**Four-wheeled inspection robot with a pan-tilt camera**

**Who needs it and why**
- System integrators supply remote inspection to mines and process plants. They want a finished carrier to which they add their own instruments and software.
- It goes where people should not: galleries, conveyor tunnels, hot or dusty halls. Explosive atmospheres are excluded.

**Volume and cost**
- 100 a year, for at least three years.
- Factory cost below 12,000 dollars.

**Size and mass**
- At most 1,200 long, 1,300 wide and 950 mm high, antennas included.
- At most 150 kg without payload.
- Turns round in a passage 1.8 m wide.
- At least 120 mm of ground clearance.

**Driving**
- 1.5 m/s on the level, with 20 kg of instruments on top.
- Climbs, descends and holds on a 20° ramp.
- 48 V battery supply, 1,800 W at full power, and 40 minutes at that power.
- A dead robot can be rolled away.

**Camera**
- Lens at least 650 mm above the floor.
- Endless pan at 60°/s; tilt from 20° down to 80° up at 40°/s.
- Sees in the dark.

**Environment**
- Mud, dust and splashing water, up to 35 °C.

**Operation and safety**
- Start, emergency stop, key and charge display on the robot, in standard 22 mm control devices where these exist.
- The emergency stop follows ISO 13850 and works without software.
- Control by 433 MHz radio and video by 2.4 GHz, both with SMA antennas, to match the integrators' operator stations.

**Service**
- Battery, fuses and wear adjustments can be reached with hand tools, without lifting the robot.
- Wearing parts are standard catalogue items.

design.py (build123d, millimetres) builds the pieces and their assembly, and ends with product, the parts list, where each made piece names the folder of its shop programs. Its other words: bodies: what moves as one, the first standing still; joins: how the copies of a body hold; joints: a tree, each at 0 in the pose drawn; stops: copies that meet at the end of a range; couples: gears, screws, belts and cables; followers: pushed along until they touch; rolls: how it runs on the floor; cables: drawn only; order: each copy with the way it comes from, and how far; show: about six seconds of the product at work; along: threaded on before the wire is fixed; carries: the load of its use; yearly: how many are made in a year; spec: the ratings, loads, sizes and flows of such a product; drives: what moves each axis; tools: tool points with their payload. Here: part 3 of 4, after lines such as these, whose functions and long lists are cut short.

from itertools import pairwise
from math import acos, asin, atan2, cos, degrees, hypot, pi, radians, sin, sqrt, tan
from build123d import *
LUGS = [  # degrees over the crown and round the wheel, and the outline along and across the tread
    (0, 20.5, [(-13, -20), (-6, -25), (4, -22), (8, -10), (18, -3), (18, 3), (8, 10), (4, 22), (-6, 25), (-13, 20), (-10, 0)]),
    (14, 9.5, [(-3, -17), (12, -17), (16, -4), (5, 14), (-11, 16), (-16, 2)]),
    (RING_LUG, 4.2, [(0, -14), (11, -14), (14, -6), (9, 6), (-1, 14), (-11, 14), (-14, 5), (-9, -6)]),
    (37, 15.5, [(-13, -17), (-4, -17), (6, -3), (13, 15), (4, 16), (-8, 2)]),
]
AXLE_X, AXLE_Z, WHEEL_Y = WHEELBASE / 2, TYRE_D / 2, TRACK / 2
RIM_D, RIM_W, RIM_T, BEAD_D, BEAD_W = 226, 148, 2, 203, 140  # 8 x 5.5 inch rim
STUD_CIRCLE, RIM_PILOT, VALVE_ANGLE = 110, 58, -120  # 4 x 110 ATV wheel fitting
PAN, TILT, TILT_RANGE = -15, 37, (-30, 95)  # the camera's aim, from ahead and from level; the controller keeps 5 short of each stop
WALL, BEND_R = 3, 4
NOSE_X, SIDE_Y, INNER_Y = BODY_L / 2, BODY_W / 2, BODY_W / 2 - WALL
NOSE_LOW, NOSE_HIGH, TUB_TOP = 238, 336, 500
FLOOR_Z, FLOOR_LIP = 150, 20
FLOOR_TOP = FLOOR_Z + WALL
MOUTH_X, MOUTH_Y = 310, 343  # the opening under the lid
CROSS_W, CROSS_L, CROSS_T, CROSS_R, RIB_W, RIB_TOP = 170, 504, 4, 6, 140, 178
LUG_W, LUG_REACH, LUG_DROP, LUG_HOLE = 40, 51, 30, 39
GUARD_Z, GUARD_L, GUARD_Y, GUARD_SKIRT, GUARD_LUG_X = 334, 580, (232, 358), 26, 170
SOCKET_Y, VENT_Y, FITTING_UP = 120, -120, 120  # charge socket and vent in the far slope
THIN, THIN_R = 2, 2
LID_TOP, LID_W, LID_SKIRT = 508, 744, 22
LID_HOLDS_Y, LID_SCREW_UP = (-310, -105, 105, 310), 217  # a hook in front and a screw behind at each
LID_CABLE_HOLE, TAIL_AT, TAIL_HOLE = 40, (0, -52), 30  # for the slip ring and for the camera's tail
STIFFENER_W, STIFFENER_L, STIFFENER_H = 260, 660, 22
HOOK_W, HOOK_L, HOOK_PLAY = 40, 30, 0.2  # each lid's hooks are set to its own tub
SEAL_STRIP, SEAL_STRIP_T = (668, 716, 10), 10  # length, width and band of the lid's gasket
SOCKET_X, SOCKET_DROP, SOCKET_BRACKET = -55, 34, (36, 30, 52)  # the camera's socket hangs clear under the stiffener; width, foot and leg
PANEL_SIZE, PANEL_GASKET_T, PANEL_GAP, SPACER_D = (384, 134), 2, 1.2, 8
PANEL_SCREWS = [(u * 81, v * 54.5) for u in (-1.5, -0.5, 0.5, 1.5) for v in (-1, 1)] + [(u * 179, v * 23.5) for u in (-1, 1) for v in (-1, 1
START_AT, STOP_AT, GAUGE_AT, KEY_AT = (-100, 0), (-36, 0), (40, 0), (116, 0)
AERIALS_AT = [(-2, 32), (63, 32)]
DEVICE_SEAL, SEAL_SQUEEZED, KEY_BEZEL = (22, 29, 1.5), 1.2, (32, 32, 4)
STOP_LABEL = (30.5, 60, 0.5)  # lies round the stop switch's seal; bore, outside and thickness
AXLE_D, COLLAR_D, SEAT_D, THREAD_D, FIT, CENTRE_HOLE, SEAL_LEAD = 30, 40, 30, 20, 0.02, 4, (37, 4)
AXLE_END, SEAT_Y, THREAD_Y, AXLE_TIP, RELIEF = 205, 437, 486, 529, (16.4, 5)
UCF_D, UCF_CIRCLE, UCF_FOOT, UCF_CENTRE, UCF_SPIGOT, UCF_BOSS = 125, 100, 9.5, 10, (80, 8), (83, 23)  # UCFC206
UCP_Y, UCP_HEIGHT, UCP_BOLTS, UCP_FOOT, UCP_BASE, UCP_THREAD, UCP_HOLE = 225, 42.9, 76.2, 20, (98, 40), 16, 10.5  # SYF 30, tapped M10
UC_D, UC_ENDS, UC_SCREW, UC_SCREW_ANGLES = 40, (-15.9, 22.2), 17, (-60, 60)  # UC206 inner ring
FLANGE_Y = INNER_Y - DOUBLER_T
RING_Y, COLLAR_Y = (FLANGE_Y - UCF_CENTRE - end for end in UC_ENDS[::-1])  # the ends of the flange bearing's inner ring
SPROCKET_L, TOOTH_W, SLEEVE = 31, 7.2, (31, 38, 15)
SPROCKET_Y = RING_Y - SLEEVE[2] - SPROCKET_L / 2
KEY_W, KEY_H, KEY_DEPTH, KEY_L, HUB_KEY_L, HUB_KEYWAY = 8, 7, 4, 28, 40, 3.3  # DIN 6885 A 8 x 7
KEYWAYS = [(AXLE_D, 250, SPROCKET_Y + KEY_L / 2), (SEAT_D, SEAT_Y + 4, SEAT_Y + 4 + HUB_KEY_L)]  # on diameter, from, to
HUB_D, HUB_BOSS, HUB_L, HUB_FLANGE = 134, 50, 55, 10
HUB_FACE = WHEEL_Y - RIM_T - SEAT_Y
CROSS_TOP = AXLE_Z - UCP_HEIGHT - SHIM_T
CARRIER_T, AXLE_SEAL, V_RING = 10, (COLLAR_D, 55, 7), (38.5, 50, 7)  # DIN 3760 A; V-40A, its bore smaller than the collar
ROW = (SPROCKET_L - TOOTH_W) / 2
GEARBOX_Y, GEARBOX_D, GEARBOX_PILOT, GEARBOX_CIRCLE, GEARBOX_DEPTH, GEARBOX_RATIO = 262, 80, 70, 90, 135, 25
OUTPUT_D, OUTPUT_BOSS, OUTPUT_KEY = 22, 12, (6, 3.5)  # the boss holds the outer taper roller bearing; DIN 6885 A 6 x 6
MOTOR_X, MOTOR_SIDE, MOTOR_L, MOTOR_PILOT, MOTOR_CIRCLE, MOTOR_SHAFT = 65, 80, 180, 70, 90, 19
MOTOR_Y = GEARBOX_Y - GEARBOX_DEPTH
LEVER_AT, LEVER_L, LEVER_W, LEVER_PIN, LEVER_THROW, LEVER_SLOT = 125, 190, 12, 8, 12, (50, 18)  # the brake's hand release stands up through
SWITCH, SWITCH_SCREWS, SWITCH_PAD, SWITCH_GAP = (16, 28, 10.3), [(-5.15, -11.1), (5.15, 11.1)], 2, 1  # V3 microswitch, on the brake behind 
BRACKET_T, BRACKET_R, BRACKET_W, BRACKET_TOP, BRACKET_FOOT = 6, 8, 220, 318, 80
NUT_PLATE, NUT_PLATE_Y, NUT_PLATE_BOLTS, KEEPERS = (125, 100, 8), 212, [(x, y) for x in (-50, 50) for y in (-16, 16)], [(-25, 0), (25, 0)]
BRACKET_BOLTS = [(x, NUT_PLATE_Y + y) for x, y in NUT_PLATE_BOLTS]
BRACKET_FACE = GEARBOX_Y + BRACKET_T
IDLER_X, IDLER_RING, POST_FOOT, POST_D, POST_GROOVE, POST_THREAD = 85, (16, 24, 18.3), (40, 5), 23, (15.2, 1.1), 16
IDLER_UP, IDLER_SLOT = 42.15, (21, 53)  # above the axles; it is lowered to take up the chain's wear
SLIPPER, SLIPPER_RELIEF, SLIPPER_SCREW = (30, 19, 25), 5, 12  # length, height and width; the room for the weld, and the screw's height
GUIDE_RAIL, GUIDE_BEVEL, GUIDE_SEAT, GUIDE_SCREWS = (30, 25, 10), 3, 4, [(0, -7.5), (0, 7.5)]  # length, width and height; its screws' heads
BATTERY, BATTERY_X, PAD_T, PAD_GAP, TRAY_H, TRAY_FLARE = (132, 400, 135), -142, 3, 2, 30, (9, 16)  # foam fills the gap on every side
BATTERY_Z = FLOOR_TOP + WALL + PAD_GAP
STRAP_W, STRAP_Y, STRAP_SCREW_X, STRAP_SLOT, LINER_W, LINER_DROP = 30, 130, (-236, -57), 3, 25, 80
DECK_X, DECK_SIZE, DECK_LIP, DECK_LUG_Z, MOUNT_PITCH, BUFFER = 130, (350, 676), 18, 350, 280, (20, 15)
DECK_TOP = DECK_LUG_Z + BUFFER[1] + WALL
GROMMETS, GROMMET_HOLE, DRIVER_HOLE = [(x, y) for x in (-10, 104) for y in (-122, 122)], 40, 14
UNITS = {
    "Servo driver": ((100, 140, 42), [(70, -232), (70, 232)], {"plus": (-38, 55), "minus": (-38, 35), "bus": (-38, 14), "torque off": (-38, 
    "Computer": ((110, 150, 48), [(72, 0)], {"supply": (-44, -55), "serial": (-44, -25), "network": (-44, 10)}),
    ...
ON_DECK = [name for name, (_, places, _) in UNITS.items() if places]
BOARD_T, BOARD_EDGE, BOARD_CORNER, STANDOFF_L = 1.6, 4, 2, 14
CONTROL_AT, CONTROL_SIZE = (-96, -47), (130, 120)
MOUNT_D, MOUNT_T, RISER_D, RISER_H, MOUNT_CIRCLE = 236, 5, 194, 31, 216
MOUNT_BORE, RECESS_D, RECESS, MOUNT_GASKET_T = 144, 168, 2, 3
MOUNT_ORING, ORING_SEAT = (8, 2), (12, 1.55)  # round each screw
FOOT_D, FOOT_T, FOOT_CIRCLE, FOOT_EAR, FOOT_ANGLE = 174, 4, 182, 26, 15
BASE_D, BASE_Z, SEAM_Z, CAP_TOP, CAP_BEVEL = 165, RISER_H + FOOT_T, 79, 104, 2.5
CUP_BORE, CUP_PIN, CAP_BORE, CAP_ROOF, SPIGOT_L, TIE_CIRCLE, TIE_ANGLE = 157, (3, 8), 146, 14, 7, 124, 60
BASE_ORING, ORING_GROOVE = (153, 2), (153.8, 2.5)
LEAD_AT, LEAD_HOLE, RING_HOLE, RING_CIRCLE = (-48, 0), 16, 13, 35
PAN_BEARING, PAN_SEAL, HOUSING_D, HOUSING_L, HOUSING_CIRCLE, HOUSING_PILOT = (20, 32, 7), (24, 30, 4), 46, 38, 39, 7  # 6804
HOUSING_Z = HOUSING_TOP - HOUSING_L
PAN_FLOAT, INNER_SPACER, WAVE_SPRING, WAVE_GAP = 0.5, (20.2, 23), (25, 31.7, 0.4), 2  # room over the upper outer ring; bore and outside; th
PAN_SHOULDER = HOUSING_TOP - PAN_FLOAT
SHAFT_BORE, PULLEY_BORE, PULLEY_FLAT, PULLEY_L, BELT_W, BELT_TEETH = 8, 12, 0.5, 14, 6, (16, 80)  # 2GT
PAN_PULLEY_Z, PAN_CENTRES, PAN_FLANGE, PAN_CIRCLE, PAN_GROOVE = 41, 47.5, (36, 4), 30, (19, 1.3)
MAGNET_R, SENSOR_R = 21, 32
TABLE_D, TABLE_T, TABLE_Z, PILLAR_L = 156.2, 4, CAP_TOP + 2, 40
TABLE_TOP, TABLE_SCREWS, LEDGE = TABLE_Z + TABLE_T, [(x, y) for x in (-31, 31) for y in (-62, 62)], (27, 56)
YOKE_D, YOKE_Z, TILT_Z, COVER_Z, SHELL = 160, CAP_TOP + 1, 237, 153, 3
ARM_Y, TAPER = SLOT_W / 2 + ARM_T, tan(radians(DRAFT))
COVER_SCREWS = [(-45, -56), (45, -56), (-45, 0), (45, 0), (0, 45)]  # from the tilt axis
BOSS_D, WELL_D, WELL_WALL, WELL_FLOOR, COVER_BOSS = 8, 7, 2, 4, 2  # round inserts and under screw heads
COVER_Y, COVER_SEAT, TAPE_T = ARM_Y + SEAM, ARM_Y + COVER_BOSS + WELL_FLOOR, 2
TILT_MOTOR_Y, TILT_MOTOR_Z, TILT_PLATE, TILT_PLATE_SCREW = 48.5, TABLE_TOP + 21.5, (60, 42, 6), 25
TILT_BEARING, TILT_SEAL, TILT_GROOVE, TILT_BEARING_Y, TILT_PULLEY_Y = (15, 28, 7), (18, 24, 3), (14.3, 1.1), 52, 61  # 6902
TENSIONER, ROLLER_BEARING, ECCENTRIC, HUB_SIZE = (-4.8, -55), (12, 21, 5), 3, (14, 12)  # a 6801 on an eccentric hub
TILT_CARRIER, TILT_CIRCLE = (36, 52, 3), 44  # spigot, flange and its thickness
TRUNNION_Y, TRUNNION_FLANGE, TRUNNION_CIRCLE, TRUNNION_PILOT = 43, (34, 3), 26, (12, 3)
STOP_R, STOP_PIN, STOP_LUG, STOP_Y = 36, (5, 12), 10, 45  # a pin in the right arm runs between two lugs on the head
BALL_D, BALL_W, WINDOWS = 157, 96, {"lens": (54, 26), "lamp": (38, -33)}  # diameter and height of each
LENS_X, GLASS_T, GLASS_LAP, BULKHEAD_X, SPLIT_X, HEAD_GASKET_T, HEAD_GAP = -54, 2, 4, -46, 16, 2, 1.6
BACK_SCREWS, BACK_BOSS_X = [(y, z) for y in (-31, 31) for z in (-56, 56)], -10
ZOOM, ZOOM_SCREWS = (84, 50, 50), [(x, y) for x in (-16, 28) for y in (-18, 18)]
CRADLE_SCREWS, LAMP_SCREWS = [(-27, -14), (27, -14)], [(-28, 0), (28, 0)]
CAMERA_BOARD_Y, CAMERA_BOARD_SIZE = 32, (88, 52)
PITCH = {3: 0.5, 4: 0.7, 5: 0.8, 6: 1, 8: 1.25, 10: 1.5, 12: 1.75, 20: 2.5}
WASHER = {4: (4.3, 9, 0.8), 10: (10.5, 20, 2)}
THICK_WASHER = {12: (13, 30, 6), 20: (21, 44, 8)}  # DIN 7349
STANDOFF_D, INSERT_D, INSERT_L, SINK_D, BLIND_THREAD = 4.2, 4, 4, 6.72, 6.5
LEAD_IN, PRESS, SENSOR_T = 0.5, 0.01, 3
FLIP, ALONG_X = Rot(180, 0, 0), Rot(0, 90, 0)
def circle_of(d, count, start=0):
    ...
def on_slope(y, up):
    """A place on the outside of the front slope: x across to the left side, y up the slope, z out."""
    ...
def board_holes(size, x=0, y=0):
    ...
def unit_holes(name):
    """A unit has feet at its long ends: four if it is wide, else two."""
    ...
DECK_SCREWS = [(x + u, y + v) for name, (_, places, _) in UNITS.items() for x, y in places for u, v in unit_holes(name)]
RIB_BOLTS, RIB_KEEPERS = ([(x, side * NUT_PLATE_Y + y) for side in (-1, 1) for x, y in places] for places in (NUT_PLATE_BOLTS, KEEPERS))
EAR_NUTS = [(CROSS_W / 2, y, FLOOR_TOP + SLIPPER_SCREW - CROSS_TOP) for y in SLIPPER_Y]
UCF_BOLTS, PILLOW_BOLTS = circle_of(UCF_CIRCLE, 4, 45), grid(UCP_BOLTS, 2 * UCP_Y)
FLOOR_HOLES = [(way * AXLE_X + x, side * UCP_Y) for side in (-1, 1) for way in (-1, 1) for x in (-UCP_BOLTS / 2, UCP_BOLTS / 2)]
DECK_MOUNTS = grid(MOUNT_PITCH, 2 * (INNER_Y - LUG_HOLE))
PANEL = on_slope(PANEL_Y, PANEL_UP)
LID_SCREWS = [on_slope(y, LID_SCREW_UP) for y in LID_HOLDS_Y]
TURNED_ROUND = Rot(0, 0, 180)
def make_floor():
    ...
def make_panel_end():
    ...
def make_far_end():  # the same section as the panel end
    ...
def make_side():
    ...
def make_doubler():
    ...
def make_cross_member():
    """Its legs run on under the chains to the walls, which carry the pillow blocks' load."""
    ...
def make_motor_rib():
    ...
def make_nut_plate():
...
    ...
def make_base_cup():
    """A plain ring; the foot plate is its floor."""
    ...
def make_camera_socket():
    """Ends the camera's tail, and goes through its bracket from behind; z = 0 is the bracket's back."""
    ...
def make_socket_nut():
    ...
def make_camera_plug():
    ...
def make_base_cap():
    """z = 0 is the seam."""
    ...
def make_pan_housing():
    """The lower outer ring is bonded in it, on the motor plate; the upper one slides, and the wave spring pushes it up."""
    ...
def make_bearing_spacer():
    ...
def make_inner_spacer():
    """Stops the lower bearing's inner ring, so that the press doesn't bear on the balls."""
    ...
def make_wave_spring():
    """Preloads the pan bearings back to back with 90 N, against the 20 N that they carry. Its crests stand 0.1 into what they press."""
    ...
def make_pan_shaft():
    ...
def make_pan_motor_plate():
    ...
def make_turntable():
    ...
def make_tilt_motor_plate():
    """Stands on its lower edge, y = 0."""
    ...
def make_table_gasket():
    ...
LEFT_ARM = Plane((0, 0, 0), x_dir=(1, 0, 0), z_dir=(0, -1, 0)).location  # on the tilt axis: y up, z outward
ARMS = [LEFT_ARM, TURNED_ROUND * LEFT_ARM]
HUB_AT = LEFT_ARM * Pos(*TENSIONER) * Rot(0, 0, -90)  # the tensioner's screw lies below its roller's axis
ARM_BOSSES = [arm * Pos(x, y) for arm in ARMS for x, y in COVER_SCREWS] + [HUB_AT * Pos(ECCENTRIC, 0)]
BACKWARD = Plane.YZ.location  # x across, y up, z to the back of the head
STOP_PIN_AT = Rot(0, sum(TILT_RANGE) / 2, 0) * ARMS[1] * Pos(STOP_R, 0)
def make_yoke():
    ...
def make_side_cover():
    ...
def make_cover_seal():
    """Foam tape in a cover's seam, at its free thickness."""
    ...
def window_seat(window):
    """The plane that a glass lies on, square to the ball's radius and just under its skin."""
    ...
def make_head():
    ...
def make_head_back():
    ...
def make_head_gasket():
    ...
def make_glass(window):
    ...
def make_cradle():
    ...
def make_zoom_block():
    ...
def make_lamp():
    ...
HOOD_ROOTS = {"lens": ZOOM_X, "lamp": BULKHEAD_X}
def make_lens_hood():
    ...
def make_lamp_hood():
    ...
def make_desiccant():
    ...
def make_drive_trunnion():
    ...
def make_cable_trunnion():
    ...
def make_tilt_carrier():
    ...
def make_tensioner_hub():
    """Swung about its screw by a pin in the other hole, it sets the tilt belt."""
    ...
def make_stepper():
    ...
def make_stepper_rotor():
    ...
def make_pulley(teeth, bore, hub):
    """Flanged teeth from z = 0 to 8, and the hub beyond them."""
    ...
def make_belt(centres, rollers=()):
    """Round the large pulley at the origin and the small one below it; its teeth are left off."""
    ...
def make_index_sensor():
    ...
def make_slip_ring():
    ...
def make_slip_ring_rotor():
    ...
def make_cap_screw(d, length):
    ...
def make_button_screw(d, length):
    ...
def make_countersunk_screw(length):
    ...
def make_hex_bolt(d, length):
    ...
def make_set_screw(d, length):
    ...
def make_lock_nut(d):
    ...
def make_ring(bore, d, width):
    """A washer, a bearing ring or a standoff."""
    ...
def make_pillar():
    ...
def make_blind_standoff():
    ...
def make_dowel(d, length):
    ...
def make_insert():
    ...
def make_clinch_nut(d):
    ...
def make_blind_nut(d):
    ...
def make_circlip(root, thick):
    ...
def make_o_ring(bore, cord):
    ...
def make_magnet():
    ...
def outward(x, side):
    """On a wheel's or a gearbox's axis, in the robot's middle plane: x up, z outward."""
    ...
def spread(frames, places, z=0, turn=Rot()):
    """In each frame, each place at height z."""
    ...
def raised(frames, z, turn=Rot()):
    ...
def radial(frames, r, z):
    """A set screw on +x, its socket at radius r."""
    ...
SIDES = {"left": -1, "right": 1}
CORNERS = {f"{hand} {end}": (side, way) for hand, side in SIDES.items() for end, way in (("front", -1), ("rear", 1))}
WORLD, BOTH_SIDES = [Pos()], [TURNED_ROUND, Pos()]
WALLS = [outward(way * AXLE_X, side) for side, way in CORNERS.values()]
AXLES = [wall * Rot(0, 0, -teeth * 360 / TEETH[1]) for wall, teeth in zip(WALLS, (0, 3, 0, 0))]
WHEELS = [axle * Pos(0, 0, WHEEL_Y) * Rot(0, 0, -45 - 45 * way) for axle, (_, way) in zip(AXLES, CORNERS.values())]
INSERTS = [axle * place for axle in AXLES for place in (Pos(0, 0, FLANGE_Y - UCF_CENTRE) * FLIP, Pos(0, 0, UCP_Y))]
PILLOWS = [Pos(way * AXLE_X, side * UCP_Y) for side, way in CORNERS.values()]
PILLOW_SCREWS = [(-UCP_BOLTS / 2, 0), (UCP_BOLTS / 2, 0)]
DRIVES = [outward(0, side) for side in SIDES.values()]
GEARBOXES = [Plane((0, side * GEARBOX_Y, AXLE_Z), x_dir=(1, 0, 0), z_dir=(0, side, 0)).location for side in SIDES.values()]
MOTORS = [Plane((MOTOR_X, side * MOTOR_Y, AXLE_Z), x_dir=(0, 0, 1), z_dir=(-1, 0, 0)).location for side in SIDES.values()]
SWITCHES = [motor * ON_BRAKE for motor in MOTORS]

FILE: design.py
ROWS = [side * way for side, way in CORNERS.values()]  # 1: the outer chain, -1: the inner one
CHAINS = [outward(0, side) * Pos(0, 0, SPROCKET_Y + row * ROW) * Rot(90 - 90 * row, 0, 0) for (side, _), row in zip(CORNERS.values(), ROWS)]
IDLERS = [outward(way * IDLER_X, side) * Pos(IDLER_UP, 0) for side, way in CORNERS.values()]
IDLER_SEATS = [idler * Pos(0, 0, BRACKET_FACE + idler_seat(row)) for idler, row in zip(IDLERS, ROWS)]
CROSS_MEMBERS = [Pos(-AXLE_X, 0, CROSS_TOP), Pos(AXLE_X, 0, CROSS_TOP) * TURNED_ROUND]
EARS = [member * Pos(*place) for member in CROSS_MEMBERS for place in EAR_NUTS]
RESISTOR = Pos(AXLE_X, 0, CROSS_TOP)
LUGS_AT = [(way * GUARD_LUG_X, GUARD_Z) for way in (-1, 1)] + [(DECK_X + way * MOUNT_PITCH / 2, DECK_LUG_Z) for way in (-1, 1)]
LUG_PLACES = [Pos(x, side * INNER_Y, z) * Rot(0, 0, 90 + 90 * side) for side in SIDES.values() for x, z in LUGS_AT]
STRAP_FEET = [Pos(x, y, z) for x, z in zip(STRAP_SCREW_X, (CROSS_TOP, RIB_TOP)) for y in (-STRAP_Y, STRAP_Y)]
PLATE = PANEL * Pos(0, 0, -WALL - PANEL_GAP)
CHARGE, VENT = (TURNED_ROUND * on_slope(-y, FITTING_UP) for y in (SOCKET_Y, VENT_Y))
REAR_SCREWS = [TURNED_ROUND * place for place in LID_SCREWS]
DECK, LID = Pos(DECK_X, 0, DECK_TOP), Pos(0, 0, LID_TOP)
SOCKET_LEG = LID * Pos(SOCKET_X, TAIL_AT[1], -2 * THIN)
CAMERA_SOCKET = SOCKET_LEG * Pos(WALL, 0, -SOCKET_DROP) * ALONG_X
BOARD_Z, CONTROL_HOLES, CAMERA_HOLES = STANDOFF_L - WALL, board_holes(CONTROL_SIZE, *CONTROL_AT), board_holes(CAMERA_BOARD_SIZE, 0, CAMERA_BOARD_Y)
TABLE = LID * Rot(0, 0, PAN)
YOKE = TABLE * Pos(0, 0, TILT_Z)
HEAD = YOKE * Rot(0, TILT, 0)
YOKE_ARMS, HEAD_SIDES, HEAD_INSIDE = [YOKE * arm for arm in ARMS], [HEAD * arm for arm in ARMS], [HEAD * BACKWARD]
LAMP = HEAD * BACKWARD * Pos(0, WINDOWS["lamp"][1])
TENSIONER_HUB = YOKE * HUB_AT * Pos(0, 0, ARM_Y + COVER_BOSS)
STEPPERS = [LID * Pos(PAN_CENTRES, 0, HOUSING_Z) * FLIP, YOKE_ARMS[0] * Pos(0, -TILT_CENTRES, TILT_MOTOR_Y)]
SMALL_PULLEYS = [LID * Pos(PAN_CENTRES, 0, PAN_PULLEY_Z), YOKE_ARMS[0] * Pos(0, -TILT_CENTRES, TILT_PULLEY_Y + 8) * FLIP]
LARGE_PULLEYS = [TABLE * Pos(0, 0, PAN_PULLEY_Z), HEAD_SIDES[0] * Pos(0, 0, TILT_PULLEY_Y)]
SENSORS = [LID * Pos(-SENSOR_R, 0, HOUSING_Z - WALL) * FLIP, YOKE_ARMS[0] * Pos(0, -SENSOR_R, ARM_Y + TILT_CARRIER[2]) * Rot(0, 0, 90)]
PAN_BEARING_Z = [HOUSING_Z, PAN_SHOULDER - PAN_BEARING[2]]

AT = {
    "Floor": WORLD,
    "Floor plug": spread(WORLD, FLOOR_HOLES, FLOOR_Z, FLIP),
    "Panel end": WORLD,
    "Far end": [TURNED_ROUND],
    "Side": [Pos(0, -SIDE_Y), Pos(0, SIDE_Y) * TURNED_ROUND],
    "Doubler": raised(WALLS, FLANGE_Y),
    "Cross member": CROSS_MEMBERS,
    "Motor rib": [Pos(0, 0, RIB_TOP)],
    "Battery tray": [Pos(BATTERY_X, 0, FLOOR_TOP)],
    "Lug": LUG_PLACES,
    "Lug nut": spread(LUG_PLACES, [(0, LUG_HOLE)], -WALL, FLIP),
    "Nut plate": spread(BOTH_SIDES, [(0, NUT_PLATE_Y)], RIB_TOP - WALL - NUT_PLATE[2]),
    "Nut plate screw": spread(WORLD, RIB_KEEPERS, RIB_TOP),
    "Strap nut": raised(STRAP_FEET[:2], -CROSS_T, FLIP) + raised(STRAP_FEET[2:], -WALL, FLIP),
    "Resistor nut": spread([RESISTOR], unit_holes("Braking resistor"), -CROSS_T, FLIP),
    "Lid nut": raised(REAR_SCREWS, -WALL, FLIP),
    "Lid": WORLD,
    "Lid stiffener": [LID * Pos(0, 0, -THIN)],

    "Lid hook": spread([LID], [(-MOUTH_X + LID_TOP - THIN - (TUB_TOP - WALL) + HOOK_PLAY * sqrt(2), y) for y in LID_HOLDS_Y], -THIN),
    "Lid rail": [LID * turn * Pos(0, STIFFENER_L / 2, -THIN) for turn in BOTH_SIDES],
    "Socket bracket": [SOCKET_LEG],
    "Lid gasket": [Pos(0, 0, (TUB_TOP - WALL + LID_TOP - SEAL_STRIP_T) / 2)],  # at its free thickness
    "Lid screw": raised(REAR_SCREWS, THIN),
    "Control plate": [PLATE],
    "Panel gasket": raised([PLATE], (PANEL_GAP - PANEL_GASKET_T) / 2),  # at its free thickness
    "Panel spacer": spread([PLATE], PANEL_SCREWS),
    "Plate nut": spread([PLATE], PANEL_SCREWS, -THIN, FLIP),
    "Panel screw": spread([PANEL], PANEL_SCREWS),
    "Start button": spread([PLATE], [START_AT], SEAL_SQUEEZED),
    "Start lens": spread([PLATE], [START_AT], SEAL_SQUEEZED),
    "Stop switch": spread([PLATE], [STOP_AT], SEAL_SQUEEZED),
    "Stop mushroom": spread([PLATE], [STOP_AT], SEAL_SQUEEZED),
    "Stop label": spread([PLATE], [STOP_AT]),
    "Key switch": spread([PLATE], [KEY_AT], SEAL_SQUEEZED),
    "Key cap": spread([PLATE], [KEY_AT], SEAL_SQUEEZED),
    "Cap strap": spread([PLATE], [KEY_AT], SEAL_SQUEEZED),
    "Battery gauge": spread([PLATE], [GAUGE_AT]),
    "Device seal": spread([PLATE], [START_AT, STOP_AT]) + [CHARGE, VENT],
    "Key seal": spread([PLATE], [KEY_AT]),
    "Panel nut": spread([PLATE], [START_AT, STOP_AT, KEY_AT], -THIN, FLIP) + raised([CHARGE, VENT], -WALL, FLIP),
    "Aerial socket": spread([PLATE], AERIALS_AT),
    "Aerial nut": spread([PLATE], AERIALS_AT),
    "Rod aerial": spread([PLATE], AERIALS_AT[:1]),
    "Blade aerial": spread([PLATE], AERIALS_AT[1:]),
    "Charge socket": raised([CHARGE], SEAL_SQUEEZED),
    "Vent": raised([VENT], SEAL_SQUEEZED),
    "Seal carrier": raised(WALLS, SIDE_Y),
    "Axle seal": raised(WALLS, SIDE_Y + AXLE_SEAL[2], FLIP),
    "V-ring": raised(AXLES, SIDE_Y + CARRIER_T),
    "Flange bearing": raised(WALLS, FLANGE_Y, FLIP),
    "Flange bearing ring": INSERTS[0::2],
    "Bearing bolt": spread(WALLS, UCF_BOLTS, SIDE_Y + CARRIER_T),
    "Bearing nut": [wall * Rot(0, 0, 45 + 90 * k) * Pos(UCF_CIRCLE / 2, 0, FLANGE_Y - UCF_FOOT) * FLIP * Rot(0, 0, 30) for wall in WALLS for k in range(4)],  # the boss keeps each from turning
    "Pillow block": raised(WALLS, UCP_Y),
    "Pillow block ring": INSERTS[1::2],
    "Ring set screw": radial([ring * Rot(0, 0, angle) for ring in INSERTS for angle in UC_SCREW_ANGLES], AXLE_D / 2 + 6, UC_SCREW),
    "Shim": raised(PILLOWS, CROSS_TOP),
    "Pillow washer": spread(PILLOWS, PILLOW_SCREWS, CROSS_TOP - CROSS_T, FLIP),
    "Pillow bolt": spread(PILLOWS, PILLOW_SCREWS, CROSS_TOP - CROSS_T - WASHER[10][2], FLIP),
    "Axle": AXLES,
    "Sprocket sleeve": raised(AXLES, RING_Y - SLEEVE[2]),
    "Sprocket key": [axle * Pos(AXLE_D / 2 - KEY_DEPTH, 0, SPROCKET_Y) for axle in AXLES],
    "Wheel sprocket": [axle * Pos(0, 0, SPROCKET_Y) * Rot(90 - 90 * side * way, 0, 0) for axle, (side, way) in zip(AXLES, CORNERS.values())],
    "Sprocket set screw": radial(AXLES, AXLE_D / 2 - KEY_DEPTH + KEY_H + 8, SPROCKET_Y),
    "Hub key": [axle * Pos(SEAT_D / 2 - KEY_DEPTH, 0, KEYWAYS[1][1] + HUB_KEY_L / 2) for axle in AXLES],
    "Hub": raised(AXLES, SEAT_Y),
    "Axle washer": raised(AXLES, SEAT_Y + HUB_L),
    "Axle nut": raised(AXLES, SEAT_Y + HUB_L + THICK_WASHER[20][2]),
    "Wheel stud": spread(AXLES, circle_of(STUD_CIRCLE, 4), SEAT_Y + HUB_FACE - HUB_FLANGE, FLIP),
    "Wheel nut": spread(AXLES, circle_of(STUD_CIRCLE, 4), WHEEL_Y + RIM_T),
    "Rim": WHEELS,
    "Tyre": raised(WALLS, WHEEL_Y, Rot(0, 0, 180 - LUGS[0][1])),  # each stands on a lug
    "Valve": [wheel * VALVE for wheel in WHEELS],
    "Motor bracket": BOTH_SIDES,
    "Bracket screw": spread(BOTH_SIDES, BRACKET_BOLTS, RIB_TOP + BRACKET_T),
    "Gearbox": GEARBOXES,
    "Gearbox output": raised(DRIVES, GEARBOX_Y),
    "Gearbox input": MOTORS,
    "Gearbox screw": spread(DRIVES, circle_of(GEARBOX_CIRCLE, 4, 45), BRACKET_FACE),
    "Drive motor": MOTORS,
    "Drive rotor": MOTORS,
    "Brake lever": [Pos(MOTOR_X + LEVER_AT, side * MOTOR_Y, AXLE_Z) for side in SIDES.values()],
    "Release switch": SWITCHES,
    "Release plunger": [switch * PLUNGER for switch in SWITCHES],
    "Switch screw": spread(SWITCHES, SWITCH_SCREWS, SWITCH[2]),
    "Motor screw": spread(MOTORS, circle_of(MOTOR_CIRCLE, 4, 45), -8, FLIP),
    "Drive key": [drive * Pos(OUTPUT_D / 2 - OUTPUT_KEY[1], 0, SPROCKET_Y) for drive in DRIVES],
    "Drive sprocket": raised(DRIVES, SPROCKET_Y),
    "Drive set screw": radial(DRIVES, OUTPUT_D / 2 - OUTPUT_KEY[1] + OUTPUT_KEY[0] + 8, SPROCKET_Y),
    "Chain": CHAINS,
    "Chain slipper": [ear * Pos(SLIPPER[0] / 2, SLIPPER[2] / 2, -SLIPPER_SCREW) * Rot(90, 0, 0) for ear in EARS],
    "Guide rail": spread(EARS, [(SLIPPER[0] / 2, 0)], SLIPPER[1] - SLIPPER_SCREW),
    "Guide screw": spread(EARS, [(SLIPPER[0] / 2 + x, y) for x, y in GUIDE_SCREWS], SLIPPER[1] - SLIPPER_SCREW + GUIDE_SEAT),
    "Slipper nut": spread(EARS, [(-CROSS_T, 0)], 0, Rot(0, -90, 0)),
    "Slipper washer": spread(EARS, [(SLIPPER[0], 0)], 0, ALONG_X),
    "Slipper screw": spread(EARS, [(SLIPPER[0] + WASHER[4][2], 0)], 0, ALONG_X),
    "Idler post": raised([idler for idler, row in zip(IDLERS, ROWS) if row > 0], BRACKET_FACE),
    "Short idler post": raised([idler for idler, row in zip(IDLERS, ROWS) if row < 0], BRACKET_FACE),
    "Idler sprocket": spread(CHAINS, [(IDLER_UP, IDLER_X)]),
    "Idler ring": IDLER_SEATS,
    "Idler circlip": raised(IDLER_SEATS, IDLER_RING[2]),
    "Idler washer": raised(IDLERS, GEARBOX_Y, FLIP),
    "Idler screw": raised(IDLERS, GEARBOX_Y - THICK_WASHER[12][2], FLIP),
    "Chain guard": raised(BOTH_SIDES, GUARD_Z),
    "Guard screw": spread(BOTH_SIDES, [(way * GUARD_LUG_X, INNER_Y - LUG_HOLE) for way in (-1, 1)], GUARD_Z + THIN),
    "Battery pad": [Pos(BATTERY_X, 0, FLOOR_TOP + WALL)],
    "End pad": [Pos(BATTERY_X, way * (BATTERY[1] / 2 + PAD_GAP - PAD_T / 2), FLOOR_TOP) for way in (-1, 1)],
    "Battery": [Pos(BATTERY_X, 0, BATTERY_Z)],
    "Battery strap": [Pos(0, -STRAP_Y), Pos(0, STRAP_Y)],
    "Strap liner": [Pos(0, -STRAP_Y), Pos(0, STRAP_Y)],
    "Strap screw": raised(STRAP_FEET, THIN),
    "Rubber mount": spread([DECK], DECK_MOUNTS, -WALL - BUFFER[1]),
    "Deck": [DECK],
    "Deck screw": spread([DECK], DECK_MOUNTS),
    "Grommet": spread([DECK], GROMMETS),
    "Deck nut": spread([DECK], DECK_SCREWS, -WALL, FLIP),
    "Unit screw": spread([DECK], DECK_SCREWS, WALL),
    **{name: spread([DECK], UNITS[name][1]) for name in ON_DECK},
    "Braking resistor": [RESISTOR],
    "Resistor screw": spread([RESISTOR], unit_holes("Braking resistor"), WALL),
    "Deck standoff": spread([DECK], CONTROL_HOLES, -WALL),
    "Control board": spread([DECK], [CONTROL_AT], BOARD_Z),
    "Control board screw": spread([DECK], CONTROL_HOLES, BOARD_Z + BOARD_T),
    "Mount nut": spread([LID], circle_of(MOUNT_CIRCLE, 4), -2 * THIN, FLIP),
    "Lid grommet": [LID],
    "Tail grommet": spread([LID], [TAIL_AT]),
    "Camera mount": [LID],
    "Mount O-ring": spread([LID], circle_of(MOUNT_CIRCLE, 4), ORING_SEAT[1] / 2),
    "Mount gasket": raised([LID], 0) + raised([LID], RISER_H - MOUNT_GASKET_T),
    "Mount screw": spread([LID], circle_of(MOUNT_CIRCLE, 4), MOUNT_T),
    "Foot plate": raised([LID], RISER_H),
    "Foot grommet": spread([LID], [LEAD_AT], BASE_Z),
    "Foot screw": spread([LID], FOOT_SCREWS, BASE_Z),
    "Cup pin": spread([LID], CUP_PINS, RISER_H),
    "Camera socket": [CAMERA_SOCKET],
    "Socket nut": raised([CAMERA_SOCKET], -WALL, FLIP),
    "Camera plug": [CAMERA_SOCKET],
    "Base cup": raised([LID], BASE_Z),
    "Base cap": raised([LID], SEAM_Z),
    "Base O-ring": raised([LID], SEAM_Z - SPIGOT_L / 2),
    "Tie screw": spread([LID], TIE_SCREWS, RISER_H, FLIP),
    "Slip ring": raised([LID], RISER_H),
    "Slip ring rotor": raised([TABLE], RISER_H),
    "Slip ring screw": spread([LID], RING_SCREWS, RISER_H - 2.5, FLIP),
    "Pan seal": raised([LID], CAP_TOP, FLIP),
    "Pan housing": raised([LID], HOUSING_Z),
    "Housing screw": spread([LID], HOUSING_SCREWS, CAP_TOP),
    "Pan bearing": [LID * Pos(0, 0, z) for z in PAN_BEARING_Z],
    "Pan bearing ring": [TABLE * Pos(0, 0, z) for z in PAN_BEARING_Z],
    "Bearing spacer": raised([LID], HOUSING_Z + PAN_BEARING[2]),
    "Inner spacer": raised([TABLE], HOUSING_Z + PAN_BEARING[2]),
    "Wave spring": raised([LID], PAN_BEARING_Z[1] - WAVE_GAP),
    "Pan motor plate": raised([LID], HOUSING_Z - WALL),
    "Pan plate screw": spread([LID], HOUSING_SCREWS, HOUSING_Z - WALL, FLIP),
    "Pan shaft": [TABLE],
    "Pan circlip": raised([TABLE], HOUSING_Z - 1.2),
    "Pan shaft screw": spread([TABLE], PAN_SCREWS, TABLE_TOP + PAN_FLANGE[1]),
    "Stepper": [STEPPERS[0], STEPPERS[1] * Rot(0, 0, 90)],
    "Stepper rotor": STEPPERS,
    "Pan motor screw": spread(STEPPERS[:1], STEPPER_SCREWS, WALL),
    "Tilt motor screw": spread(STEPPERS[1:], STEPPER_SCREWS, TILT_PLATE[2]),
    "Small pulley": SMALL_PULLEYS,
    "Large pulley": LARGE_PULLEYS,
    "Small pulley screw": radial(SMALL_PULLEYS, 6, PULLEY_L - 3),
    "Large pulley screw": radial(LARGE_PULLEYS, PULLEY_BORE / 2 - PULLEY_FLAT + 4, PULLEY_L - 3),
    "Index magnet": [pulley * Pos(0, -MAGNET_R, z) for pulley, z in zip(LARGE_PULLEYS, (5, 0))],
    "Index sensor": SENSORS,
    "Sensor screw": raised(SENSORS, SENSOR_T),
    "Pan belt": raised([LID], PAN_PULLEY_Z, Rot(0, 0, 90)),
    "Tilt belt": raised(YOKE_ARMS[:1], TILT_PULLEY_Y),
    "Tensioner hub": [TENSIONER_HUB],
    "Tensioner roller": raised([TENSIONER_HUB], HUB_SHOULDER),
    "Tensioner ring": raised([TENSIONER_HUB], HUB_SHOULDER),
    "Tensioner screw": spread([TENSIONER_HUB], [(ECCENTRIC, 0)], HUB_SIZE[1]),
    "Turntable": raised([TABLE], TABLE_Z),
    "Turntable screw": spread([TABLE], TABLE_SCREWS, TABLE_Z, FLIP),
    "Table gasket": raised([TABLE], TABLE_TOP),  # at its free thickness
    "Tilt motor plate": [TABLE * Pos(0, -TILT_MOTOR_Y, TABLE_TOP) * LEFT_ARM],
    "Tilt plate screw": spread([TABLE], TILT_PLATE_SCREWS, TABLE_Z, FLIP),
    "Table standoff": spread([TABLE], CAMERA_HOLES, TABLE_Z),
    "Camera board": spread([TABLE], [(0, CAMERA_BOARD_Y)], TABLE_Z + STANDOFF_L),
    "Camera board screw": spread([TABLE], CAMERA_HOLES, TABLE_Z + STANDOFF_L + BOARD_T),
    "Yoke": [YOKE],
    "Yoke insert": spread(YOKE_ARMS, TILT_SCREWS, ARM_Y) + raised([YOKE * boss for boss in ARM_BOSSES], ARM_Y + COVER_BOSS) + SENSORS[1:],
    "Stop pin": raised([YOKE * STOP_PIN_AT], STOP_Y),
    "Pillar": spread([TABLE], TABLE_SCREWS, TABLE_TOP),
    "Yoke screw": spread([TABLE], TABLE_SCREWS, COVER_Z - TAPER * (TABLE_SCREWS[-1][1] - ARM_Y)),
    "Cover seal": [YOKE, YOKE * TURNED_ROUND],
    "Side cover": [YOKE, YOKE * TURNED_ROUND],
    "Cover screw": spread(YOKE_ARMS, COVER_SCREWS, COVER_SEAT),
    "Tilt carrier": YOKE_ARMS,
    "Tilt seal": raised(YOKE_ARMS, TILT_BEARING_Y - TILT_SEAL[2]),
    "Tilt bearing": raised(YOKE_ARMS, TILT_BEARING_Y),
    "Tilt bearing ring": raised(HEAD_SIDES, TILT_BEARING_Y),
    "Carrier screw": spread(YOKE_ARMS, TILT_SCREWS, ARM_Y + TILT_CARRIER[2]),
    "Drive trunnion": HEAD_SIDES[:1],
    "Cable trunnion": HEAD_SIDES[1:],
    "Trunnion screw": spread(HEAD_SIDES, TRUNNION_SCREWS, TRUNNION_Y + TRUNNION_FLANGE[1]),
    "Tilt circlip": raised(HEAD_SIDES, TILT_BEARING_Y + TILT_BEARING[2]),
    "Head": [HEAD],
    "Head insert": spread(HEAD_SIDES, TRUNNION_SCREWS, TRUNNION_Y) + spread(HEAD_INSIDE, CRADLE_SCREWS, BULKHEAD_X) + spread([LAMP], LAMP_SCREWS, BULKHEAD_X) + spread(HEAD_INSIDE, BACK_SCREWS, BACK_BOSS_X),
    "Lens glass": [HEAD * window_seat("lens").location],
    "Lamp glass": [HEAD * window_seat("lamp").location],
    "Lamp": raised([LAMP], BULKHEAD_X),
    **{f"{window.title()} hood": [HEAD * Pos(HOOD_ROOTS[window], 0, height) * Rot(0, -90, 0)] for window, (_, height) in WINDOWS.items()},
    "Cradle": [HEAD],
    "Zoom block": raised([HEAD], WINDOWS["lens"][1] - ZOOM[2] / 2),
    "Zoom screw": spread([HEAD], ZOOM_SCREWS, WINDOWS["lens"][1] - ZOOM[2] / 2 - THIN, FLIP),
    "Desiccant": raised([HEAD], WINDOWS["lens"][1] + ZOOM[2] / 2),
    "Bulkhead screw": spread(HEAD_INSIDE, CRADLE_SCREWS, BULKHEAD_X + THIN) + spread([LAMP], LAMP_SCREWS, BULKHEAD_X + THIN),
    "Head gasket": raised(HEAD_INSIDE, SPLIT_X),
    "Head back": [HEAD],
    "Back screw": spread(HEAD_INSIDE, BACK_SCREWS, BACK_BOSS_X + WELL_FLOOR),
}


def placed(name, piece):
    return [place * piece for place in AT[name]]


if __name__ == "__main__":
    assembly = Compound(children=[
        *placed("Floor", make_floor()),  # Floor
        *placed("Floor plug", make_floor_plug()),  # Floor plug
        *placed("Panel end", make_panel_end()),  # Panel end
        *placed("Far end", make_far_end()),  # Far end
        *placed("Side", make_side()),  # Side
        *placed("Doubler", make_doubler()),  # Doubler
        *placed("Cross member", make_cross_member()),  # Cross member
        *placed("Motor rib", make_motor_rib()),  # Motor rib
        *placed("Battery tray", make_battery_tray()),  # Battery tray
        *placed("Lug", make_lug()),  # Lug
        *placed("Lug nut", make_clinch_nut(6)),  # Lug nut
        *placed("Nut plate", make_nut_plate()),  # Nut plate
        *placed("Nut plate screw", make_countersunk_screw(10)),  # Nut plate screw
        *placed("Strap nut", make_clinch_nut(6)),  # Strap nut
        *placed("Resistor nut", make_clinch_nut(4)),  # Resistor nut
        *placed("Lid nut", make_blind_nut(5)),  # Lid nut
        *placed("Lid", make_lid()),  # Lid
        *placed("Lid stiffener", make_lid_stiffener()),  # Lid stiffener
        *placed("Lid hook", make_lid_hook()),  # Lid hook
        *placed("Lid rail", make_lid_rail()),  # Lid rail
        *placed("Socket bracket", make_socket_bracket()),  # Socket bracket
        *placed("Lid gasket", make_lid_gasket()),  # Lid gasket
        *placed("Lid screw", make_button_screw(5, 10)),  # Lid screw
        *placed("Control plate", make_control_plate()),  # Control plate
        *placed("Panel gasket", make_panel_gasket()),  # Panel gasket
        *placed("Panel spacer", make_ring(4.3, SPACER_D, PANEL_GAP)),  # Panel spacer
        *placed("Plate nut", make_blind_nut(4)),  # Plate nut
        *placed("Panel screw", make_button_screw(4, 10)),  # Panel screw
        *placed("Start button", make_start_button()),  # Start button
        *placed("Start lens", make_start_lens()),  # Start lens
        *placed("Stop switch", make_stop_switch()),  # Stop switch
        *placed("Stop mushroom", make_stop_mushroom()),  # Stop mushroom
        *placed("Stop label", make_ring(*STOP_LABEL)),  # Stop label
        *placed("Key switch", make_key_switch()),  # Key switch
        *placed("Key cap", make_key_cap()),  # Key cap
        *placed("Cap strap", make_cap_strap()),  # Cap strap
        *placed("Battery gauge", make_battery_gauge()),  # Battery gauge
        *placed("Device seal", make_ring(*DEVICE_SEAL)),  # Device seal
        *placed("Key seal", make_key_seal()),  # Key seal
        *placed("Panel nut", make_panel_nut()),  # Panel nut
        *placed("Aerial socket", make_aerial_socket()),  # Aerial socket
        *placed("Aerial nut", make_aerial_nut()),  # Aerial nut
        *placed("Rod aerial", make_rod_aerial()),  # Rod aerial
        *placed("Blade aerial", make_blade_aerial()),  # Blade aerial
        *placed("Charge socket", make_charge_socket()),  # Charge socket
        *placed("Vent", make_vent()),  # Vent
        *placed("Seal carrier", make_seal_carrier()),  # Seal carrier
        *placed("Axle seal", make_lip_seal(*AXLE_SEAL)),  # Axle seal
        *placed("V-ring", make_v_ring()),  # V-ring
        *placed("Flange bearing", make_flange_bearing()),  # Flange bearing
        *placed("Flange bearing ring", make_bearing_insert()),  # Flange bearing ring
        *placed("Bearing bolt", make_hex_bolt(10, 45)),  # Bearing bolt
        *placed("Bearing nut", make_lock_nut(10)),  # Bearing nut
        *placed("Pillow block", make_pillow_block()),  # Pillow block
        *placed("Pillow block ring", make_bearing_insert()),  # Pillow block ring
        *placed("Ring set screw", make_set_screw(6, 6)),  # Ring set screw
        *placed("Shim", make_shim()),  # Shim
        *placed("Pillow washer", make_ring(*WASHER[10])),  # Pillow washer
        *placed("Pillow bolt", make_cap_screw(10, 20)),  # Pillow bolt
        *placed("Axle", make_axle()),  # Axle
        *placed("Sprocket sleeve", make_sprocket_sleeve()),  # Sprocket sleeve
        *placed("Sprocket key", make_key()),  # Sprocket key
        *placed("Wheel sprocket", make_wheel_sprocket()),  # Wheel sprocket
        *placed("Sprocket set screw", make_set_screw(6, 8)),  # Sprocket set screw
        *placed("Hub key", make_key(length=HUB_KEY_L)),  # Hub key
        *placed("Hub", make_hub()),  # Hub
        *placed("Axle washer", make_ring(*THICK_WASHER[20])),  # Axle washer
        *placed("Axle nut", make_lock_nut(20)),  # Axle nut
        *placed("Wheel stud", make_cap_screw(10, 30)),  # Wheel stud
        *placed("Wheel nut", make_lock_nut(10)),  # Wheel nut
        *placed("Rim", make_rim()),  # Rim
        *placed("Tyre", make_tyre()),  # Tyre
        *placed("Valve", make_valve()),  # Valve
        *placed("Motor bracket", make_motor_bracket()),  # Motor bracket
        *placed("Bracket screw", make_cap_screw(8, 20)),  # Bracket screw
        *placed("Gearbox", make_gearbox()),  # Gearbox
        *placed("Gearbox output", make_gearbox_output()),  # Gearbox output
        *placed("Gearbox input", make_gearbox_input()),  # Gearbox input
        *placed("Gearbox screw", make_button_screw(6, 16)),  # Gearbox screw
        *placed("Drive motor", make_drive_motor()),  # Drive motor
        *placed("Drive rotor", make_drive_rotor()),  # Drive rotor
        *placed("Brake lever", make_brake_lever()),  # Brake lever
        *placed("Release switch", make_release_switch()),  # Release switch
        *placed("Release plunger", make_release_plunger()),  # Release plunger
        *placed("Switch screw", make_cap_screw(3, 16)),  # Switch screw
        *placed("Motor screw", make_cap_screw(6, 20)),  # Motor screw
        *placed("Drive key", make_key(6, 6)),  # Drive key
        *placed("Drive sprocket", make_drive_sprocket()),  # Drive sprocket
        *placed("Drive set screw", make_set_screw(6, 8)),  # Drive set screw
        *placed("Chain", make_chain()),  # Chain
        *placed("Chain slipper", make_chain_slipper()),  # Chain slipper
        *placed("Guide rail", make_guide_rail()),  # Guide rail
        *placed("Guide screw", make_cap_screw(3, 10)),  # Guide screw
        *placed("Slipper nut", make_clinch_nut(4)),  # Slipper nut
        *placed("Slipper washer", make_ring(*WASHER[4])),  # Slipper washer
        *placed("Slipper screw", make_cap_screw(4, 40)),  # Slipper screw
        *placed("Idler post", make_idler_post()),  # Idler post
        *placed("Short idler post", make_short_idler_post()),  # Short idler post
        *placed("Idler sprocket", make_idler_sprocket()),  # Idler sprocket
        *placed("Idler ring", make_ring(*IDLER_RING)),  # Idler ring
        *placed("Idler circlip", make_circlip(POST_GROOVE[0], 1)),  # Idler circlip
        *placed("Idler washer", make_ring(*THICK_WASHER[12])),  # Idler washer
        *placed("Idler screw", make_hex_bolt(12, 25)),  # Idler screw
        *placed("Chain guard", make_chain_guard()),  # Chain guard
        *placed("Guard screw", make_button_screw(6, 12)),  # Guard screw
        *placed("Battery pad", make_battery_pad()),  # Battery pad
        *placed("End pad", make_end_pad()),  # End pad
        *placed("Battery", make_battery()),  # Battery
        *placed("Battery strap", make_battery_strap()),  # Battery strap

        *placed("Strap liner", make_strap_liner()),  # Strap liner
        *placed("Strap screw", make_button_screw(6, 12)),  # Strap screw
        *placed("Rubber mount", make_rubber_mount()),  # Rubber mount
        *placed("Deck", make_deck()),  # Deck
        *placed("Deck screw", make_button_screw(6, 10)),  # Deck screw
        *placed("Grommet", make_grommet(GROMMET_HOLE, WALL)),  # Grommet
        *placed("Deck nut", make_clinch_nut(4)),  # Deck nut
        *placed("Unit screw", make_button_screw(4, 10)),  # Unit screw
        *placed("Servo driver", make_unit("Servo driver", fins=7)),  # Servo driver
        *placed("Computer", make_unit("Computer", fins=8)),  # Computer
        *placed("Fuse holder", make_unit("Fuse holder")),  # Fuse holder
        *placed("Small fuse", make_unit("Small fuse")),  # Small fuse
        *placed("Contactor", make_unit("Contactor")),  # Contactor
        *placed("Bus bar", make_unit("Bus bar")),  # Bus bar
        *placed("Precharge resistor", make_unit("Precharge resistor")),  # Precharge resistor
        *placed("Safety relay", make_unit("Safety relay")),  # Safety relay
        *placed("Shunt regulator", make_unit("Shunt regulator")),  # Shunt regulator
        *placed("Braking resistor", make_unit("Braking resistor")),  # Braking resistor
        *placed("Resistor screw", make_button_screw(4, 10)),  # Resistor screw
        *placed("Converter", make_unit("Converter", fins=3)),  # Converter
        *placed("Network switch", make_unit("Network switch")),  # Network switch
        *placed("Video radio", make_unit("Video radio")),  # Video radio
        *placed("Control receiver", make_unit("Control receiver")),  # Control receiver
        *placed("Deck standoff", make_ring(3, STANDOFF_D, STANDOFF_L)),  # Deck standoff
        *placed("Control board", make_control_board()),  # Control board
        *placed("Control board screw", make_cap_screw(3, 6)),  # Control board screw
        *placed("Mount nut", make_clinch_nut(6)),  # Mount nut
        *placed("Lid grommet", make_grommet(LID_CABLE_HOLE, 2 * THIN)),  # Lid grommet
        *placed("Tail grommet", make_grommet(TAIL_HOLE, 2 * THIN)),  # Tail grommet
        *placed("Camera mount", make_camera_mount()),  # Camera mount
        *placed("Mount O-ring", make_o_ring(*MOUNT_ORING)),  # Mount O-ring
        *placed("Mount gasket", make_mount_gasket()),  # Mount gasket
        *placed("Mount screw", make_button_screw(6, 16)),  # Mount screw
        *placed("Foot plate", make_foot_plate()),  # Foot plate
        *placed("Foot grommet", make_grommet(LEAD_HOLE, FOOT_T)),  # Foot grommet
        *placed("Foot screw", make_button_screw(5, 12)),  # Foot screw
        *placed("Cup pin", make_dowel(*CUP_PIN)),  # Cup pin
        *placed("Camera socket", make_camera_socket()),  # Camera socket
        *placed("Socket nut", make_socket_nut()),  # Socket nut
        *placed("Camera plug", make_camera_plug()),  # Camera plug
        *placed("Base cup", make_base_cup()),  # Base cup
        *placed("Base cap", make_base_cap()),  # Base cap
        *placed("Base O-ring", make_o_ring(*BASE_ORING)),  # Base O-ring
        *placed("Tie screw", make_cap_screw(4, 65)),  # Tie screw
        *placed("Slip ring", make_slip_ring()),  # Slip ring
        *placed("Slip ring rotor", make_slip_ring_rotor()),  # Slip ring rotor
        *placed("Slip ring screw", make_cap_screw(3, 6)),  # Slip ring screw
        *placed("Pan seal", make_lip_seal(*PAN_SEAL)),  # Pan seal
        *placed("Pan housing", make_pan_housing()),  # Pan housing
        *placed("Housing screw", make_countersunk_screw(12)),  # Housing screw
        *placed("Pan bearing", make_ring(23.8, 32, 7)),  # Pan bearing
        *placed("Pan bearing ring", make_ring(20, 23.8, 7)),  # Pan bearing ring
        *placed("Bearing spacer", make_bearing_spacer()),  # Bearing spacer
        *placed("Inner spacer", make_inner_spacer()),  # Inner spacer
        *placed("Wave spring", make_wave_spring()),  # Wave spring
        *placed("Pan motor plate", make_pan_motor_plate()),  # Pan motor plate
        *placed("Pan plate screw", make_cap_screw(3, 8)),  # Pan plate screw
        *placed("Pan shaft", make_pan_shaft()),  # Pan shaft
        *placed("Pan circlip", make_circlip(PAN_GROOVE[0], 1.2)),  # Pan circlip
        *placed("Pan shaft screw", make_cap_screw(3, 8)),  # Pan shaft screw
        *placed("Stepper", make_stepper()),  # Stepper
        *placed("Stepper rotor", make_stepper_rotor()),  # Stepper rotor
        *placed("Pan motor screw", make_cap_screw(3, 6)),  # Pan motor screw
        *placed("Tilt motor screw", make_cap_screw(3, 10)),  # Tilt motor screw
        *placed("Small pulley", make_pulley(BELT_TEETH[0], 5, 13)),  # Small pulley
        *placed("Large pulley", make_pulley(BELT_TEETH[1], PULLEY_BORE, 20)),  # Large pulley
        *placed("Small pulley screw", make_set_screw(3, 4)),  # Small pulley screw
        *placed("Large pulley screw", make_set_screw(3, 4)),  # Large pulley screw
        *placed("Index magnet", make_magnet()),  # Index magnet
        *placed("Index sensor", make_index_sensor()),  # Index sensor
        *placed("Sensor screw", make_button_screw(3, 6)),  # Sensor screw
        *placed("Pan belt", make_belt(PAN_CENTRES)),  # Pan belt
        *placed("Tilt belt", make_belt(TILT_CENTRES, [TENSIONER])),  # Tilt belt
        *placed("Tensioner hub", make_tensioner_hub()),  # Tensioner hub
        *placed("Tensioner roller", make_ring(14.9, 21, 5)),  # Tensioner roller
        *placed("Tensioner ring", make_ring(12, 14.9, 5)),  # Tensioner ring
        *placed("Tensioner screw", make_cap_screw(3, 16)),  # Tensioner screw
        *placed("Turntable", make_turntable()),  # Turntable
        *placed("Turntable screw", make_countersunk_screw(8)),  # Turntable screw
        *placed("Table gasket", make_table_gasket()),  # Table gasket
        *placed("Tilt motor plate", make_tilt_motor_plate()),  # Tilt motor plate
        *placed("Tilt plate screw", make_countersunk_screw(10)),  # Tilt plate screw
        *placed("Table standoff", make_blind_standoff()),  # Table standoff
        *placed("Camera board", make_camera_board()),  # Camera board
        *placed("Camera board screw", make_cap_screw(3, 6)),  # Camera board screw
        *placed("Yoke", make_yoke()),  # Yoke
        *placed("Yoke insert", make_insert()),  # Yoke insert
        *placed("Stop pin", make_dowel(*STOP_PIN)),  # Stop pin
        *placed("Pillar", make_pillar()),  # Pillar
        *placed("Yoke screw", make_cap_screw(3, 8)),  # Yoke screw
        *placed("Cover seal", make_cover_seal()),  # Cover seal
        *placed("Side cover", make_side_cover()),  # Side cover
        *placed("Cover screw", make_cap_screw(3, 8)),  # Cover screw
        *placed("Tilt carrier", make_tilt_carrier()),  # Tilt carrier
        *placed("Tilt seal", make_lip_seal(*TILT_SEAL)),  # Tilt seal
        *placed("Tilt bearing", make_ring(19.2, 28, 7)),  # Tilt bearing
        *placed("Tilt bearing ring", make_ring(15, 19.2, 7)),  # Tilt bearing ring
        *placed("Carrier screw", make_cap_screw(3, 6)),  # Carrier screw
        *placed("Drive trunnion", make_drive_trunnion()),  # Drive trunnion
        *placed("Cable trunnion", make_cable_trunnion()),  # Cable trunnion
        *placed("Trunnion screw", make_button_screw(3, 6)),  # Trunnion screw
        *placed("Tilt circlip", make_circlip(TILT_GROOVE[0], 1)),  # Tilt circlip
        *placed("Head", make_head()),  # Head
        *placed("Head insert", make_insert()),  # Head insert
        *placed("Lens glass", make_glass("lens")),  # Lens glass
        *placed("Lamp glass", make_glass("lamp")),  # Lamp glass
        *placed("Lamp", make_lamp()),  # Lamp
        *placed("Lens hood", make_lens_hood()),  # Lens hood
        *placed("Lamp hood", make_lamp_hood()),  # Lamp hood
        *placed("Cradle", make_cradle()),  # Cradle
        *placed("Zoom block", make_zoom_block()),  # Zoom block
        *placed("Zoom screw", make_cap_screw(3, 6)),  # Zoom screw
        *placed("Desiccant", make_desiccant()),  # Desiccant
        *placed("Bulkhead screw", make_cap_screw(3, 6)),  # Bulkhead screw
        *placed("Head gasket", make_head_gasket()),  # Head gasket
        *placed("Head back", make_head_back()),  # Head back
        *placed("Back screw", make_cap_screw(3, 8)),  # Back screw
    ])


# ---------------------------------------------------------------- Pieces
SHEET, BAR, STAINLESS, EPDM = "aluminium 5052-H32", "aluminium 6061-T6", "stainless steel 303", "rubber EPDM"
GREY, WHITE, HOUSING_GREEN = "#808285 paint", "#e8eee8 paint", "#35605a paint"
ZINC, ANODISED, BLACKENED, BLACK, RUBBER = "zinc steel", "anodised aluminium", "#15181a paint", "black plastic", "black rubber"
BRIGHT, MOULDED = "stainless steel", "#e8eee8 plastic"
WHEEL = "ATV wheel: tubeless tyre 19 x 7-8 on steel rim 8 x 5.5, 4 x 110"
FLANGE_UNIT, PILLOW_UNIT = "piloted flange bearing unit UCFC206", "tapped-base pillow block bearing unit SYF 30"
IDLER = "idler sprocket 08B-1, 16 teeth hardened, on a sealed ball bearing, bore 16"
REDUCER = "right-angle planetary gearbox 25:1, size 80, 110 Nm, taper roller output bearings for 5 kN radial"
SERVO = "brushless servo motor 48 V 750 W, 2.4 Nm at 3000 rpm, with 4 Nm 12 V brake, latching hand release, switch pad and encoder"
MICROSWITCH = "sealed microswitch V3 with plunger and lead, closing contact, 30 V 5 A"
STEP_MOTOR, SLIP_RING = "stepper motor NEMA 17 x 30, 1 A and 3.5 ohm a phase, 0.25 Nm", "capsule slip ring 22 with drive lugs, 18 ways, 2 A each"
START_BUTTON, STOP_BUTTON = "push button 22, green, 24 V 3 A", "emergency stop button 22, mushroom 40, two closed contacts, 24 V 6 A"
KEY_SWITCH = "key switch 22 with weather cap and strap, two poles, 60 V 10 A"


def made(name, material, finish, **more):
    return {"folder": name.lower().replace(" ", "_"), "material": material, "finish": finish, **more}


def bought(name, finish=None, grams=None, **more):
    return {key: value for key, value in {"bought": name, "finish": finish, "grams": grams, **more}.items() if value}


def thread(d, start, end, pitch=None, male=False):
    return {"male": male, "d": d, "pitch": pitch or PITCH[d], "from": list(start), "to": list(end)}


def point(frame, *place):
    return list((frame * Pos(*place)).position)


def heading(frame, way=(0, 0, 1)):
    return list(Vector(point(frame, *way)) - frame.position)


RING_THREAD = [thread(6, *[point(Rot(0, 0, angle), d / 2, 0, UC_SCREW) for d in (UC_D, AXLE_D)]) for angle in UC_SCREW_ANGLES]
GEARBOX_THREADS = [thread(6, (x, y, 0), (x, y, -12)) for x, y in circle_of(GEARBOX_CIRCLE, 4, 45)]
GEARBOX_THREADS += [thread(6, point(GEARBOX_INPUT, x, y, 0), point(GEARBOX_INPUT, x, y, 14)) for x, y in circle_of(MOTOR_CIRCLE, 4, 45)]
PIECES = {
    "Floor": made("Floor", SHEET, GREY),
    "Floor plug": bought("blind grommet for a 22 hole, EPDM, IP67", RUBBER, 3, material="rubber"),
    "Panel end": made("Panel end", SHEET, GREY),
    "Far end": made("Far end", SHEET, GREY),
    "Side": made("Side", SHEET, GREY),
    "Doubler": made("Doubler", SHEET, GREY),
    "Cross member": made("Cross member", SHEET, GREY),
    "Motor rib": made("Motor rib", SHEET, GREY),
    "Battery tray": made("Battery tray", SHEET, GREY),
    "Lug": made("Lug", SHEET, GREY),
    "Lug nut": bought("CLINCH M6"),
    "Nut plate": made("Nut plate", "mild steel S235", ZINC),
    "Nut plate screw": bought("ISO10642 M3x10"),
    "Strap nut": bought("CLINCH M6"),
    "Resistor nut": bought("CLINCH M4"),
    "Lid nut": bought("blind self-clinching nut M5, stainless", BRIGHT, threads=[thread(5, (0, 0, BLIND_THREAD), (0, 0, -1.4))]),
    "Lid": made("Lid", SHEET, GREY),
    "Lid stiffener": made("Lid stiffener", SHEET, GREY),
    "Lid hook": made("Lid hook", SHEET, GREY),
    "Lid rail": made("Lid rail", SHEET, GREY),
    "Socket bracket": made("Socket bracket", SHEET, GREY),
    "Lid gasket": bought("EPDM sponge strip 10 x 10, self-adhesive, sold by the metre", "black foam", 41, material="foam"),
    "Lid screw": bought("ISO7380 M5x10", BRIGHT),
    "Control plate": made("Control plate", SHEET, GREY),
    "Panel gasket": made("Panel gasket", "foam", "black foam"),
    "Panel spacer": bought("spacer washer 4.3 x 8 x 1.2, stainless", BRIGHT),
    "Plate nut": bought("blind self-clinching nut M4, stainless", BRIGHT, threads=[thread(4, (0, 0, BLIND_THREAD), (0, 0, -1.4))]),
    "Panel screw": bought("ISO7380 M4x10", BRIGHT),
    "Start button": bought(START_BUTTON, "chrome", 30, threads=[thread(22, (0, 0, 0), (0, 0, -18), 1, male=True)]),
    "Start lens": bought(START_BUTTON, "#9cc494 plastic", 3),
    "Stop switch": bought(STOP_BUTTON, "chrome", 50, threads=[thread(22, (0, 0, 0), (0, 0, -16), 1, male=True)]),
    "Stop mushroom": bought(STOP_BUTTON, "#c0282e plastic", 12),
    "Stop label": bought("yellow emergency stop label 60, hole 30.5, self-adhesive", "#f0c400 plastic", 1),
    "Key switch": bought(KEY_SWITCH, "chrome", 60, threads=[thread(22, (0, 0, 0), (0, 0, -18), 1, male=True)]),
    "Key cap": bought(KEY_SWITCH, "#dcdcd6 paint", 20),
    "Cap strap": bought(KEY_SWITCH, RUBBER, 3),
    "Battery gauge": bought("battery gauge, LCD, snap-in, 12 V 0.2 W", "#5c5e50 plastic", 20),
    "Device seal": bought("flat seal 22 x 29 x 1.5 EPDM", RUBBER, 1, material="rubber"),
    "Key seal": bought("flat seal 32 square x 1.5 EPDM, for the key switch", RUBBER, 1, material="rubber"),
    "Panel nut": bought("panel nut M22 x 1", ZINC, threads=[thread(22, (0, 0, 0), (0, 0, 5), 1)]),
    "Aerial socket": bought("SMA bulkhead jack with O-ring, IP67", "brass", 5, threads=[thread(6.35, (0, 0, 10), (0, 0, -THIN), 0.706, male=True)]),
    "Aerial nut": bought("SMA bulkhead nut 1/4-36", "brass", 2, threads=[thread(6.35, (0, 0, 0), (0, 0, 5), 0.706)]),
    "Rod aerial": bought("hinged rod antenna 433 MHz, SMA", BLACK, 25, threads=[thread(6.35, (0, 0, 5.5), (0, 0, 11), 0.706)]),
    "Blade aerial": bought("hinged blade antenna 2.4 GHz, SMA", BLACK, 35, threads=[thread(6.35, (0, 0, 5.5), (0, 0, 11), 0.706)]),
    "Charge socket": bought("charging socket with cap, 2 poles, 60 V 10 A, IP67", BLACK, 35, threads=[thread(22, (0, 0, 0), (0, 0, -14), 1, male=True)]),
    "Vent": bought("membrane breather M22, IP67", BLACK, 10, threads=[thread(22, (0, 0, 0), (0, 0, -12), 1, male=True)]),
    "Seal carrier": made("Seal carrier", BAR, ANODISED),
    "Axle seal": bought("shaft seal 40 x 55 x 7 NBR, stainless spring", RUBBER, 18),
    "V-ring": bought("V-ring V-40A NBR", RUBBER, 4, material="rubber"),
    "Flange bearing": bought(FLANGE_UNIT, HOUSING_GREEN, 1140),
    "Flange bearing ring": bought(FLANGE_UNIT, "steel", 170, threads=RING_THREAD),
    "Bearing bolt": bought("ISO4017 M10x45"),
    "Bearing nut": bought("ISO7040 M10"),
    "Pillow block": bought(PILLOW_UNIT, HOUSING_GREEN, 930, threads=[thread(10, (-UCP_HEIGHT, way * UCP_BOLTS / 2, 0), (UCP_THREAD - UCP_HEIGHT, way * UCP_BOLTS / 2, 0)) for way in (-1, 1)]),
    "Pillow block ring": bought(PILLOW_UNIT, "steel", 170, threads=RING_THREAD),
    "Ring set screw": bought("ISO4026 M6x6"),
    "Shim": made("Shim", "stainless steel 304", BRIGHT),
    "Pillow washer": bought("ISO7089 M10"),
    "Pillow bolt": bought("ISO4762 M10x20", ZINC),
    "Axle": made("Axle", "steel C45", ZINC),
    "Sprocket sleeve": made("Sprocket sleeve", "mild steel S235", ZINC),
    "Sprocket key": bought("parallel key DIN 6885 A 8 x 7 x 28", "steel"),
    "Wheel sprocket": bought("sprocket 08B-1, 29 teeth hardened, bore 30 keyed", "blackened steel", 820, threads=[thread(6, (27, 0, 0), (18.3, 0, 0))]),
    "Sprocket set screw": bought("ISO4026 M6x8"),
    "Hub key": bought("parallel key DIN 6885 A 8 x 7 x 40", "steel"),
    "Hub": made("Hub", "ductile iron", ZINC),
    "Axle washer": bought("thick washer DIN 7349 21 x 44 x 8", ZINC),
    "Axle nut": bought("ISO7040 M20"),
    "Wheel stud": bought("ISO4762 M10x30", ZINC),
    "Wheel nut": bought("ISO7040 M10"),
    "Rim": bought(WHEEL, "#c9ccd6 paint", 2300, material="steel"),
    "Tyre": bought(WHEEL, "#2b2f2f rubber", 4000, material="rubber"),
    "Valve": bought(WHEEL, RUBBER, 10),
    "Motor bracket": made("Motor bracket", "mild steel S235", ZINC),
    "Bracket screw": bought("ISO4762 M8x20", ZINC),
    "Gearbox": bought(REDUCER, "aluminium", 3500, threads=GEARBOX_THREADS),
    "Gearbox output": bought(REDUCER, "steel", 1000),
    "Gearbox input": bought(REDUCER, "steel", 200),
    "Gearbox screw": bought("ISO7380 M6x16", BRIGHT),
    "Drive motor": bought(SERVO, "black paint", 2500, threads=[thread(3, point(ON_BRAKE, x, y, 0), point(ON_BRAKE, x, y, -8)) for x, y in SWITCH_SCREWS]),
    "Drive rotor": bought(SERVO, "steel", 900),
